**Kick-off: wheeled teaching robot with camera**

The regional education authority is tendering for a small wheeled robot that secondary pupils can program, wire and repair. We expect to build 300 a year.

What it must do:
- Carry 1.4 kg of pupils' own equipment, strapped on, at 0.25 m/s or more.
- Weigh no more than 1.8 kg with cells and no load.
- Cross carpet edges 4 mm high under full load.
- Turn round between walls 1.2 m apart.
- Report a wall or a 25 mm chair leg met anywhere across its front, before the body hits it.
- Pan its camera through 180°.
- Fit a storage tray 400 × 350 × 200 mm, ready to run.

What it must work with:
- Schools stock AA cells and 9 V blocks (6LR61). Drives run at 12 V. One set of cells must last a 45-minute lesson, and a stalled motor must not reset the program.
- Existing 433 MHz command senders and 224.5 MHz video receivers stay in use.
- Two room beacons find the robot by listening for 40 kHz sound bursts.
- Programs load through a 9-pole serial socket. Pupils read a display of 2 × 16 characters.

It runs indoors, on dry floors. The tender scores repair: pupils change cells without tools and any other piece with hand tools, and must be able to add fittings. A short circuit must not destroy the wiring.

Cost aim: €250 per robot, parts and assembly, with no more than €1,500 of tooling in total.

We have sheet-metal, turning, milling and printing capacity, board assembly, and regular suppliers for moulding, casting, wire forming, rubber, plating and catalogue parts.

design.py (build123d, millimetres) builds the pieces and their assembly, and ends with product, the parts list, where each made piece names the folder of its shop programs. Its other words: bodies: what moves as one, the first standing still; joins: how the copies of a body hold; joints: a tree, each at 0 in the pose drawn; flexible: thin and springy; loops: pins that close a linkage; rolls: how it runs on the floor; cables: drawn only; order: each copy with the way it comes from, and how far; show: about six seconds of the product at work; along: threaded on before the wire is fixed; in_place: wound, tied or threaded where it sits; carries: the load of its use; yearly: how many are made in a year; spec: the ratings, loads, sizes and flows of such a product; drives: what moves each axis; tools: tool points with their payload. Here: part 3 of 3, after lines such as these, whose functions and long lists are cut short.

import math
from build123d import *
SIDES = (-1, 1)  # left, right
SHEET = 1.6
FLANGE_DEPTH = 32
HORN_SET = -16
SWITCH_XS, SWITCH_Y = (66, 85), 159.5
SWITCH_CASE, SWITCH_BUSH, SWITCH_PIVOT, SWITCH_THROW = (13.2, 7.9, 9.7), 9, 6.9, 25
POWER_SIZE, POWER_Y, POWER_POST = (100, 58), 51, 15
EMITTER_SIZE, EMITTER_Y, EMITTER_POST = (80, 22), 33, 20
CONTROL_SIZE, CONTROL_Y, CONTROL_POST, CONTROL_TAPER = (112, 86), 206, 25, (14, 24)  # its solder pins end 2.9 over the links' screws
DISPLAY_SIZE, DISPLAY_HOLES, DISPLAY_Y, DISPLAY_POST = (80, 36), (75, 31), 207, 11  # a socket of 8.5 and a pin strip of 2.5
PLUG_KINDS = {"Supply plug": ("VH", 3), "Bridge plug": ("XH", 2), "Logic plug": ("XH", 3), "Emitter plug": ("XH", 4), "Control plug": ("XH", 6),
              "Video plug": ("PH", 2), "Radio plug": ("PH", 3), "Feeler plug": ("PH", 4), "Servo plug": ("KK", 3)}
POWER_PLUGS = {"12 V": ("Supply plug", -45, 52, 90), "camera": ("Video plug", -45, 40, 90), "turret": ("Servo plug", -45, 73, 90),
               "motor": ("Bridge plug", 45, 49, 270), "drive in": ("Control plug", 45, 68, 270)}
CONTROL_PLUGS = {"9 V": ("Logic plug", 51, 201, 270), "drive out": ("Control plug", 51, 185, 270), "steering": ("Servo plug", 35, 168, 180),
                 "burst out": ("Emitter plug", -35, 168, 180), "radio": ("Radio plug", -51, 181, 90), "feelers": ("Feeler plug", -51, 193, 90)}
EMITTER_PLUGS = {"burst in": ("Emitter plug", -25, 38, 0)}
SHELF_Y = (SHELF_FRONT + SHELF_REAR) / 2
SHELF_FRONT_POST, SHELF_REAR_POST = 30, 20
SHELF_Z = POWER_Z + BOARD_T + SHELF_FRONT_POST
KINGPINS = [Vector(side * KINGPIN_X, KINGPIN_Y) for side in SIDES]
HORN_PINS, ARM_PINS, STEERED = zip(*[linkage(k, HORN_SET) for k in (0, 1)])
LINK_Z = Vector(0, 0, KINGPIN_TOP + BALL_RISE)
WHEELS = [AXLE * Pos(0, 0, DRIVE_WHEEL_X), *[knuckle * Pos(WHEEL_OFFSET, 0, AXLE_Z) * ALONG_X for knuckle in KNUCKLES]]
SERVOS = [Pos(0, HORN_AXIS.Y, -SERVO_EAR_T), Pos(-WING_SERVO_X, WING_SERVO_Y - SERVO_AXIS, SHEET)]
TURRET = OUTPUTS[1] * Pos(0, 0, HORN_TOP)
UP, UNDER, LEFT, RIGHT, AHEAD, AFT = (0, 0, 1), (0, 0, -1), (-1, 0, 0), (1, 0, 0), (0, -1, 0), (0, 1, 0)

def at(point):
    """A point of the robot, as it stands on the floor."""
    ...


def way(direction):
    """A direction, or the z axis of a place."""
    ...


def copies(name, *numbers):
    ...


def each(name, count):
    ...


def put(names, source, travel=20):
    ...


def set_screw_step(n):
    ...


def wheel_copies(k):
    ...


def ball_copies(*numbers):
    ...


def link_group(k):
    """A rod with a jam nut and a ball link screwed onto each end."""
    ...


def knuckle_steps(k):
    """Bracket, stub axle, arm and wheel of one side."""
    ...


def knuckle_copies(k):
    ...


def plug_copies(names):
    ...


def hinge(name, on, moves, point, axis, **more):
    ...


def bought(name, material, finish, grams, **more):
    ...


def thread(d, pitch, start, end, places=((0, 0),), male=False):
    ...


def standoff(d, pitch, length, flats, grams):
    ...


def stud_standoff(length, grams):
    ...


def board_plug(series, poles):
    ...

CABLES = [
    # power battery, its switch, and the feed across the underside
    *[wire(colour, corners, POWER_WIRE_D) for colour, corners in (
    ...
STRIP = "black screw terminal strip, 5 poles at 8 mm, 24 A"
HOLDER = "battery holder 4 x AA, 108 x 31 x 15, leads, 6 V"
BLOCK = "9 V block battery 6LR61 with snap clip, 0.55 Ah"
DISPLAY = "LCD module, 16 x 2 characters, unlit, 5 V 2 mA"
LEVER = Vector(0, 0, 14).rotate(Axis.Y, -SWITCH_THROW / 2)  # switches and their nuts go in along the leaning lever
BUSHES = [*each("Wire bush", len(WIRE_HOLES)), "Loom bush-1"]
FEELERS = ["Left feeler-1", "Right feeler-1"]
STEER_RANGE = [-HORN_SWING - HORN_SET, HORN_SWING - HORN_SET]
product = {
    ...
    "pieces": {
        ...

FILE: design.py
        "Switch nut": bought("thin panel nut M6x0.75, hexagon 8, 2 thick, brass", "brass", "nickel", 0.5, threads=thread(6, 0.75, 0, 2)),
        "Terminal strip": bought(STRIP, "pa6", "black plastic", 4.4),
        "Terminal clamps": bought(STRIP, "brass", "brass", 6.7),
        "Motor plug": bought("in-line plug and socket, 2 poles, keyed, 3 A", "pa6", "white plastic", 1),
        **{kind: board_plug(*size) for kind, size in PLUG_KINDS.items()},
        "Battery holder": bought(HOLDER, "abs", "black plastic", 13),
        "Battery contacts": bought(HOLDER, "spring steel, nickel plated", "nickel", 1.5, flexible=True),
        "Cell": {"bought": "CELL AA", "finish": "#b9873c paint", "grams": 23},
        "Logic battery": bought(BLOCK, "steel case with cells", "grey paint", 46),
        "Battery clip": bought(BLOCK, "pvc", "black plastic", 2.4),
        "Power fuse": bought("resettable fuse 1.85 A, 30 V, in a sleeve, with leads", "polymer", "yellow plastic", 0.8),
        "Logic fuse": bought("resettable fuse 0.3 A, 30 V, in a sleeve, with leads", "polymer", "yellow plastic", 0.5),
        "Wire bush": bought("nylon snap bushing (grommet) for a 4 mm hole, bore 2.8, 1.6 mm panel", "pa66", "natural white nylon", 0.03),
        "Loom bush": bought("open (slit) nylon snap bushing (grommet) for a 10 mm hole, bore 8, 1.6 mm panel", "pa66", "natural white nylon", 0.12),
        "Display board": bought(DISPLAY, "glass-filled epoxy board", "green", 9.7),
        "Display bezel": bought(DISPLAY, "mild steel", "black paint", 8),
        "Display glass": bought(DISPLAY, "glass", "#9db35a plastic", 15),
        "Display header": bought("pin header and socket 1x16, 2.54 mm pitch, 11 mm high", "pa6", "black plastic", 1.8),
        "Serial socket": bought("D-sub socket, 9 poles, right-angled for boards, with lugs", "steel", "tinned", 6),
        "Transducer": bought("ultrasonic transmitter 40 kHz, 16 mm", "aluminium", "aluminium", 2.5),
        "Solder tag": bought("solder tag M3, straight", "brass, tinned", "tinned", 0.1),
        "Contact pin": bought("solder pin 1.3 x 14 with collar, brass, tinned", "brass, tinned", "tinned", 0.16),
        "Power standoff": standoff(3, 0.5, POWER_POST, 5.5, 2.6),
        "Load stop": standoff(3, 0.5, POWER_POST, 5.5, 2.6),
        "Controller standoff": standoff(3, 0.5, CONTROL_POST, 5.5, 4.4),
        "Display standoff": standoff(2, 0.4, DISPLAY_POST, 4, 1),
        "Emitter standoff": stud_standoff(EMITTER_POST, 4.5),
        "Front shelf standoff": stud_standoff(SHELF_FRONT_POST, 6.7),
        "Rear shelf standoff": stud_standoff(SHELF_REAR_POST, 4.5),
        "Shelf screw": bought("knurled thumb screw M3 x 6, with collar, head 12 x 7.5", "stainless steel 303", "stainless steel", 3.5, threads=thread(3, 0.5, 0, -6, male=True)),
        **dict.fromkeys(("Kingpin spacer", "Wheel spacer"), bought("round spacer M4 x 5, bore 4.3, outside 8, nylon", "pa6", "natural white nylon", 0.2)),
        "Carrier post": bought("round spacer M3 x 8, bore 3.2, outside 6, nylon", "pa6", "natural white nylon", 0.2),
        "Feeler post": bought("aluminium round spacer M3 x 8, plain, outside 6", "aluminium", "plain aluminium", 0.44),
        "Feeler spacer": bought("aluminium round spacer M3 x 3, plain, outside 6", "aluminium", "plain aluminium", 0.16),
        "Feeler washer": bought("large or penny washer ISO7093 M3, 9 x 0.8, zinc steel", "mild steel", "zinc steel", 0.35),
        "Toothed washer": bought("toothed lock washer M3, DIN 6797 A, 3.2 x 6 x 0.4", "spring steel", "zinc steel", 0.05),
        # Set screws, and metal threads without a lock nut, go in with medium thread locker.
        **dict.fromkeys(("Motor screw", "Flange screw", "Transmitter screw", "Emitter screw", "Standoff screw", "Controller screw", "Stop screw"), {"bought": "ISO7045 M3x6"}),
        **dict.fromkeys(("Bracket screw", "Steering servo screw", "Horn screw", "Camera screw"), {"bought": "ISO7045 M3x8"}),
        **dict.fromkeys(("Flange nut", "Steering servo nut", "Feeler nut"), {"bought": "ISO4032 M3"}),
        "Feeler screw": {"bought": "ISO7045 M3x20"},
        "Link screw": {"bought": "ISO7045 M2x10"},
        "Set screw": {"bought": "ISO4026 M3x4"},
        "Terminal screw": {"bought": "ISO7045 M2.5x12"},
        "Terminal nut": {"bought": "ISO4032 M2.5"},
        "Display screw": {"bought": "ISO7045 M2x5"},
        "Turret screw": {"bought": "ISO7045 M2x6"},
        **dict.fromkeys(("Turret nut", "Link nut", "Jam nut"), {"bought": "ISO4032 M2"}),
        "Turret servo screw": {"bought": "TAPPING 2.9x6.5"},
        "Carrier screw": {"bought": "TAPPING 2.9x16"},
    },
    "bodies": {
        "chassis": ["Chassis plate-1"],
        "drive wheel": ["Gearmotor shaft-1", "Coupling-1", "Drive axle-1", *copies("Collar", 1, 2), *copies("Set screw", 1, 2, 9, 10), *wheel_copies(0)],
        "steering horn": ["Servo output-1", "Steering horn-1", "Horn screw-1", *ball_copies(1, 3)],
        "left link": ["Left link-1", *copies("Link socket", 1, 2), *copies("Jam nut", 1, 2)],
        "right link": ["Right link-1", *copies("Link socket", 3, 4), *copies("Jam nut", 3, 4)],
        "left knuckle": knuckle_copies(0),
        "right knuckle": knuckle_copies(1),
        "left wheel": wheel_copies(1),
        "right wheel": wheel_copies(2),
        "turret": ["Servo output-2", "Turret horn-1", "Horn screw-2", "Turret bracket-1", *each("Turret screw", 4), *each("Turret nut", 4), "Camera-1", "Camera lens-1",
                   *each("Camera screw", 2), "Video transmitter-1", *each("Transmitter screw", 2)],
        "power lever": ["Switch lever-1"],
        "logic lever": ["Switch lever-2"],
    },
    "joins": [
        ["Axle bush-1", "Axle bracket-1", "press"],
        *[[name, "Chassis plate-1", "glue"] for name in ("Pale strip-1", "Battery pad-1", *each("Black strip", 3))],
        *[[name, "Chassis plate-1", "snap"] for name in BUSHES],
        # The batteries hold by hook-and-loop tape, whose other half is stuck to them, and peel off by hand
        ["Battery holder-1", "Black strip-2", "glue"], ["Battery holder-2", "Black strip-3", "glue"], ["Logic battery-1", "Battery pad-1", "glue"],
        *[[f"Cell-{n + 1}", f"Battery holder-{n // 4 + 1}", "snap"] for n in range(8)],
        ["Cable tie-1", "Receiver-1", "tie"], ["Cable tie-1", "Chassis plate-1", "tie"],
        *[[name, "Power board-1", "solder"] for name in plug_copies(POWER_PLUGS)],
        *[[name, "Controller board-1", "solder"] for name in (*plug_copies(CONTROL_PLUGS), "Display header-1", "Serial socket-1")],
        *[[name, "Emitter board-1", "solder"] for name in (*plug_copies(EMITTER_PLUGS), "Transducer-1")],
        *[[name, "Feeler board-1", "solder"] for name in (*FEELERS, *each("Contact pin", 2))],
    ],
    "joints": [
        hinge("drive", "chassis", "drive wheel", WHEELS[0].position, RIGHT),
        hinge("steering", "chassis", "steering horn", SERVOS[0].position, UP, range=STEER_RANGE),
        # The links stay level, so their ball joints work as hinges
        *[joint for k, side in enumerate(("left", "right")) for joint in (
            hinge(f"{side} link", "steering horn", f"{side} link", HORN_PINS[k] + LINK_Z, UP),
            hinge(f"{side} kingpin", "chassis", f"{side} knuckle", KINGPINS[k] + Vector(0, 0, -FLANGE_DEPTH / 2), UP),
            hinge(f"{side} wheel", f"{side} knuckle", f"{side} wheel", WHEELS[k + 1].position, Plane(WHEELS[k + 1]).z_dir * SIDES[k]))],
        hinge("turret", "chassis", "turret", TURRET.position, UP, range=[-90, 90]),  # for pulses of 0.5 to 2.5 ms
        *[hinge(f"{name} switch", "chassis", f"{name} lever", (SWITCH_XS[k], SWITCH_Y, SWITCH_PIVOT), AFT, range=[0, SWITCH_THROW],
                holds_by=[f"Switch frame-{k + 1}", f"Switch lever-{k + 1}"]) for k, name in enumerate(("power", "logic"))],
    ],
    "loops": [{"between": [f"{side} link", f"{side} knuckle"], "at": at(ARM_PINS[k] + LINK_Z), "axis": way(UP)} for k, side in enumerate(("left", "right"))],
    "drives": [
        {"joint": "drive", "by": ["Gearmotor-1", "Gearmotor shaft-1"], "rated": 0.35, "peak": 1.0, "speed": 444},
        {"joint": "steering", "by": ["Servo case-1", "Servo output-1"], "rated": 0.1, "peak": 0.3, "speed": 300},
        {"joint": "turret", "by": ["Servo case-2", "Servo output-2"], "rated": 0.1, "peak": 0.3, "speed": 300},
    ],
    "cables": CABLES,
    "order": [
        {"put": ["Chassis plate-1"]},
        {"group": "motor", "steps": [
            {"put": ["Motor bracket-1"]}, put(["Gearmotor-1", "Gearmotor cap-1", "Gearmotor shaft-1"], RIGHT), put(each("Motor screw", 4), LEFT, 10),
            put("Coupling-1", LEFT), set_screw_step(10)]},
        put("@motor", UNDER), put(copies("Bracket screw", 2, 4), UNDER, 10), put(copies("Power standoff", 2, 4), UP),
        put(wheel_copies(0), LEFT, 40),
        {"group": "axle", "steps": [{"put": ["Drive axle-1"]}, put("Collar-1", LEFT, 60), set_screw_step(1), put("Collar-2", LEFT, 40), set_screw_step(2)]},
        put("@axle", LEFT, 50), set_screw_step(9),
        {"group": "bearing", "steps": [{"put": ["Axle bracket-1"]}, put("Axle bush-1", RIGHT, 10)]},
        put("@bearing", LEFT, 35), put(copies("Bracket screw", 1, 3), UNDER, 10), put(copies("Power standoff", 1, 3), UP),
        put(BUSHES, UP, 10),
        put(["Servo case-1", "Servo case screws-1", "Servo output-1"], UNDER), put(each("Steering servo screw", 4), UNDER, 10), put(each("Steering servo nut", 4), UP),
        *knuckle_steps(0), *knuckle_steps(1),
        link_group(0), link_group(1),
        {"group": "linkage", "steps": [{"put": ["Steering horn-1"]}, put("@Left rod", UP), put("@Right rod", UP),
                                       put(copies("Link screw", 1, 3), UP), put(copies("Link nut", 1, 3), UNDER, 10)]},
        put("@linkage", UP), put("Horn screw-1", UP), put(copies("Link screw", 2, 4), UP), put(copies("Link nut", 2, 4), UNDER, 4),
        {"group": "feelers", "steps": [{"put": ["Feeler board-1"]}, put(each("Contact pin", 2), UP), put(FEELERS, UP)]},
        put(each("Feeler spacer", 2), UP), put("@feelers", UP), put(each("Feeler post", 2), UP), put(each("Feeler washer", 2), UP), put(each("Feeler screw", 2), UP, 25),
        put(each("Toothed washer", 2), UNDER, 6), put("Solder tag-1", UNDER, 6), put(each("Feeler nut", 2), UNDER, 6),
        *[{"put": [f"Switch {part}-{n}" for part in ("frame", "case", "terminals", "lever")], "path": [[0, 0, -SWITCH_BUSH - 0.5], list(-LEVER)]} for n in (1, 2)],
        {"put": each("Switch nut", 2), "path": [[0, 0, SWITCH_BUSH - 1], list(LEVER)]},
        {"group": "terminals", "steps": [{"put": ["Terminal carrier-1"]}, put(["Terminal strip-1", "Terminal clamps-1"], UNDER),
                                         put(each("Terminal screw", 2), UNDER), put(each("Terminal nut", 2), UP)]},
        put(each("Carrier post", 4), UP), put("@terminals", UP), put(each("Carrier screw", 4), UP), put("Motor plug-1", UNDER, 10),
        put(each("Standoff screw", 4), UNDER, 10), put(each("Controller standoff", 4), UP),
        put(["Receiver-1", "Receiver crystal-1", "Receiver plug-1"], UNDER), {"put": ["Cable tie-1"], "in_place": "tied"},
        put(["Servo case-2", "Servo case screws-2", "Servo output-2"], UP, 30), put(each("Turret servo screw", 4), UP),
        {"group": "turret", "steps": [
            {"put": ["Turret bracket-1"]}, put(["Camera-1", "Camera lens-1"], AHEAD), put(each("Camera screw", 2), AFT, 10),
            put("Video transmitter-1", UP), put(each("Transmitter screw", 2), UNDER), put("Turret horn-1", UNDER), put(each("Turret screw", 4), UP, 10),
            put(each("Turret nut", 4), UNDER, 10)]},
        put("@turret", UP), put("Horn screw-2", UP, 10),
        {"group": "power", "steps": [{"put": ["Power board-1"]}, put(plug_copies(POWER_PLUGS), UP)]},
        put("@power", UP), put(each("Front shelf standoff", 2), UP), put(each("Emitter standoff", 2), UP),
        {"group": "emitter", "steps": [{"put": ["Emitter board-1"]}, put([*plug_copies(EMITTER_PLUGS), "Transducer-1"], UP)]},
        put("@emitter", UP), put(each("Emitter screw", 2), UP),
        {"group": "controller", "steps": [
            {"put": ["Controller board-1"]}, put([*plug_copies(CONTROL_PLUGS), "Display header-1", "Serial socket-1"], UP), put(copies("Display screw", 1, 2, 3, 4), UNDER),
            put(each("Display standoff", 4), UP), put(["Display board-1", "Display bezel-1", "Display glass-1"], UP), put(copies("Display screw", 5, 6, 7, 8), UP)]},
        put("@controller", UP, 30), put(each("Controller screw", 2), UP), put(each("Rear shelf standoff", 2), UP),
        put(["Pale strip-1", "Black strip-1"], UNDER, 5), put(["Black strip-2", "Black strip-3", "Battery pad-1"], UP),
        *[put([f"Battery holder-{n}", f"Battery contacts-{n}"], UP, 30) for n in (1, 2)], *[put(name, UP) for name in each("Cell", 8)],
        put(["Logic battery-1", "Battery clip-1"], UP), put(["Power fuse-1", "Logic fuse-1"], UP),  # the fuses hang in their leads
        {"group": "shelf", "steps": [{"put": ["Payload shelf-1"]}, put(each("Load stop", 8), UP), put(each("Stop screw", 8), UNDER, 10)]},
        put("@shelf", UP), put(each("Shelf screw", 4), UP),
    ],
    "rolls": {"along": list(AHEAD), "wheels": [["drive", "Tyre-1"], ["left wheel", "Tyre-2"], ["right wheel", "Tyre-3"]], "driven_by": "drive"},
    "show": [
        {"move": {"power switch": SWITCH_THROW}, "seconds": 0.2},
        {"move": {"steering": -HORN_SET}, "seconds": 0.4},
        {"move": {"drive": 480, "turret": 80}, "seconds": 1.6},
        {"move": {"steering": STEER_RANGE[1], "turret": -80}, "seconds": 1},
        {"move": {"drive": 240}, "seconds": 1},
        {"move": {"steering": STEER_RANGE[0], "turret": 0}, "seconds": 0.7},
        {"move": {"drive": 600, "steering": -HORN_SET}, "seconds": 1.3},
    ],
    "carries": [{"on": ["Payload shelf-1"], "newtons": 14}],
    "tools": [{"on": "Payload shelf-1", "at": at((0, SHELF_Y, SHELF_Z + SHEET)), "payload_kg": 1.4}],
    "spec": {"grams": 1380, "volts": 12,
             "work": [{"drive": "steering", "by": "motor", "out": f"{side} kingpin", "travel": 60, "newtons": 40, "rated": 100} for side in ("left", "right")]},
}
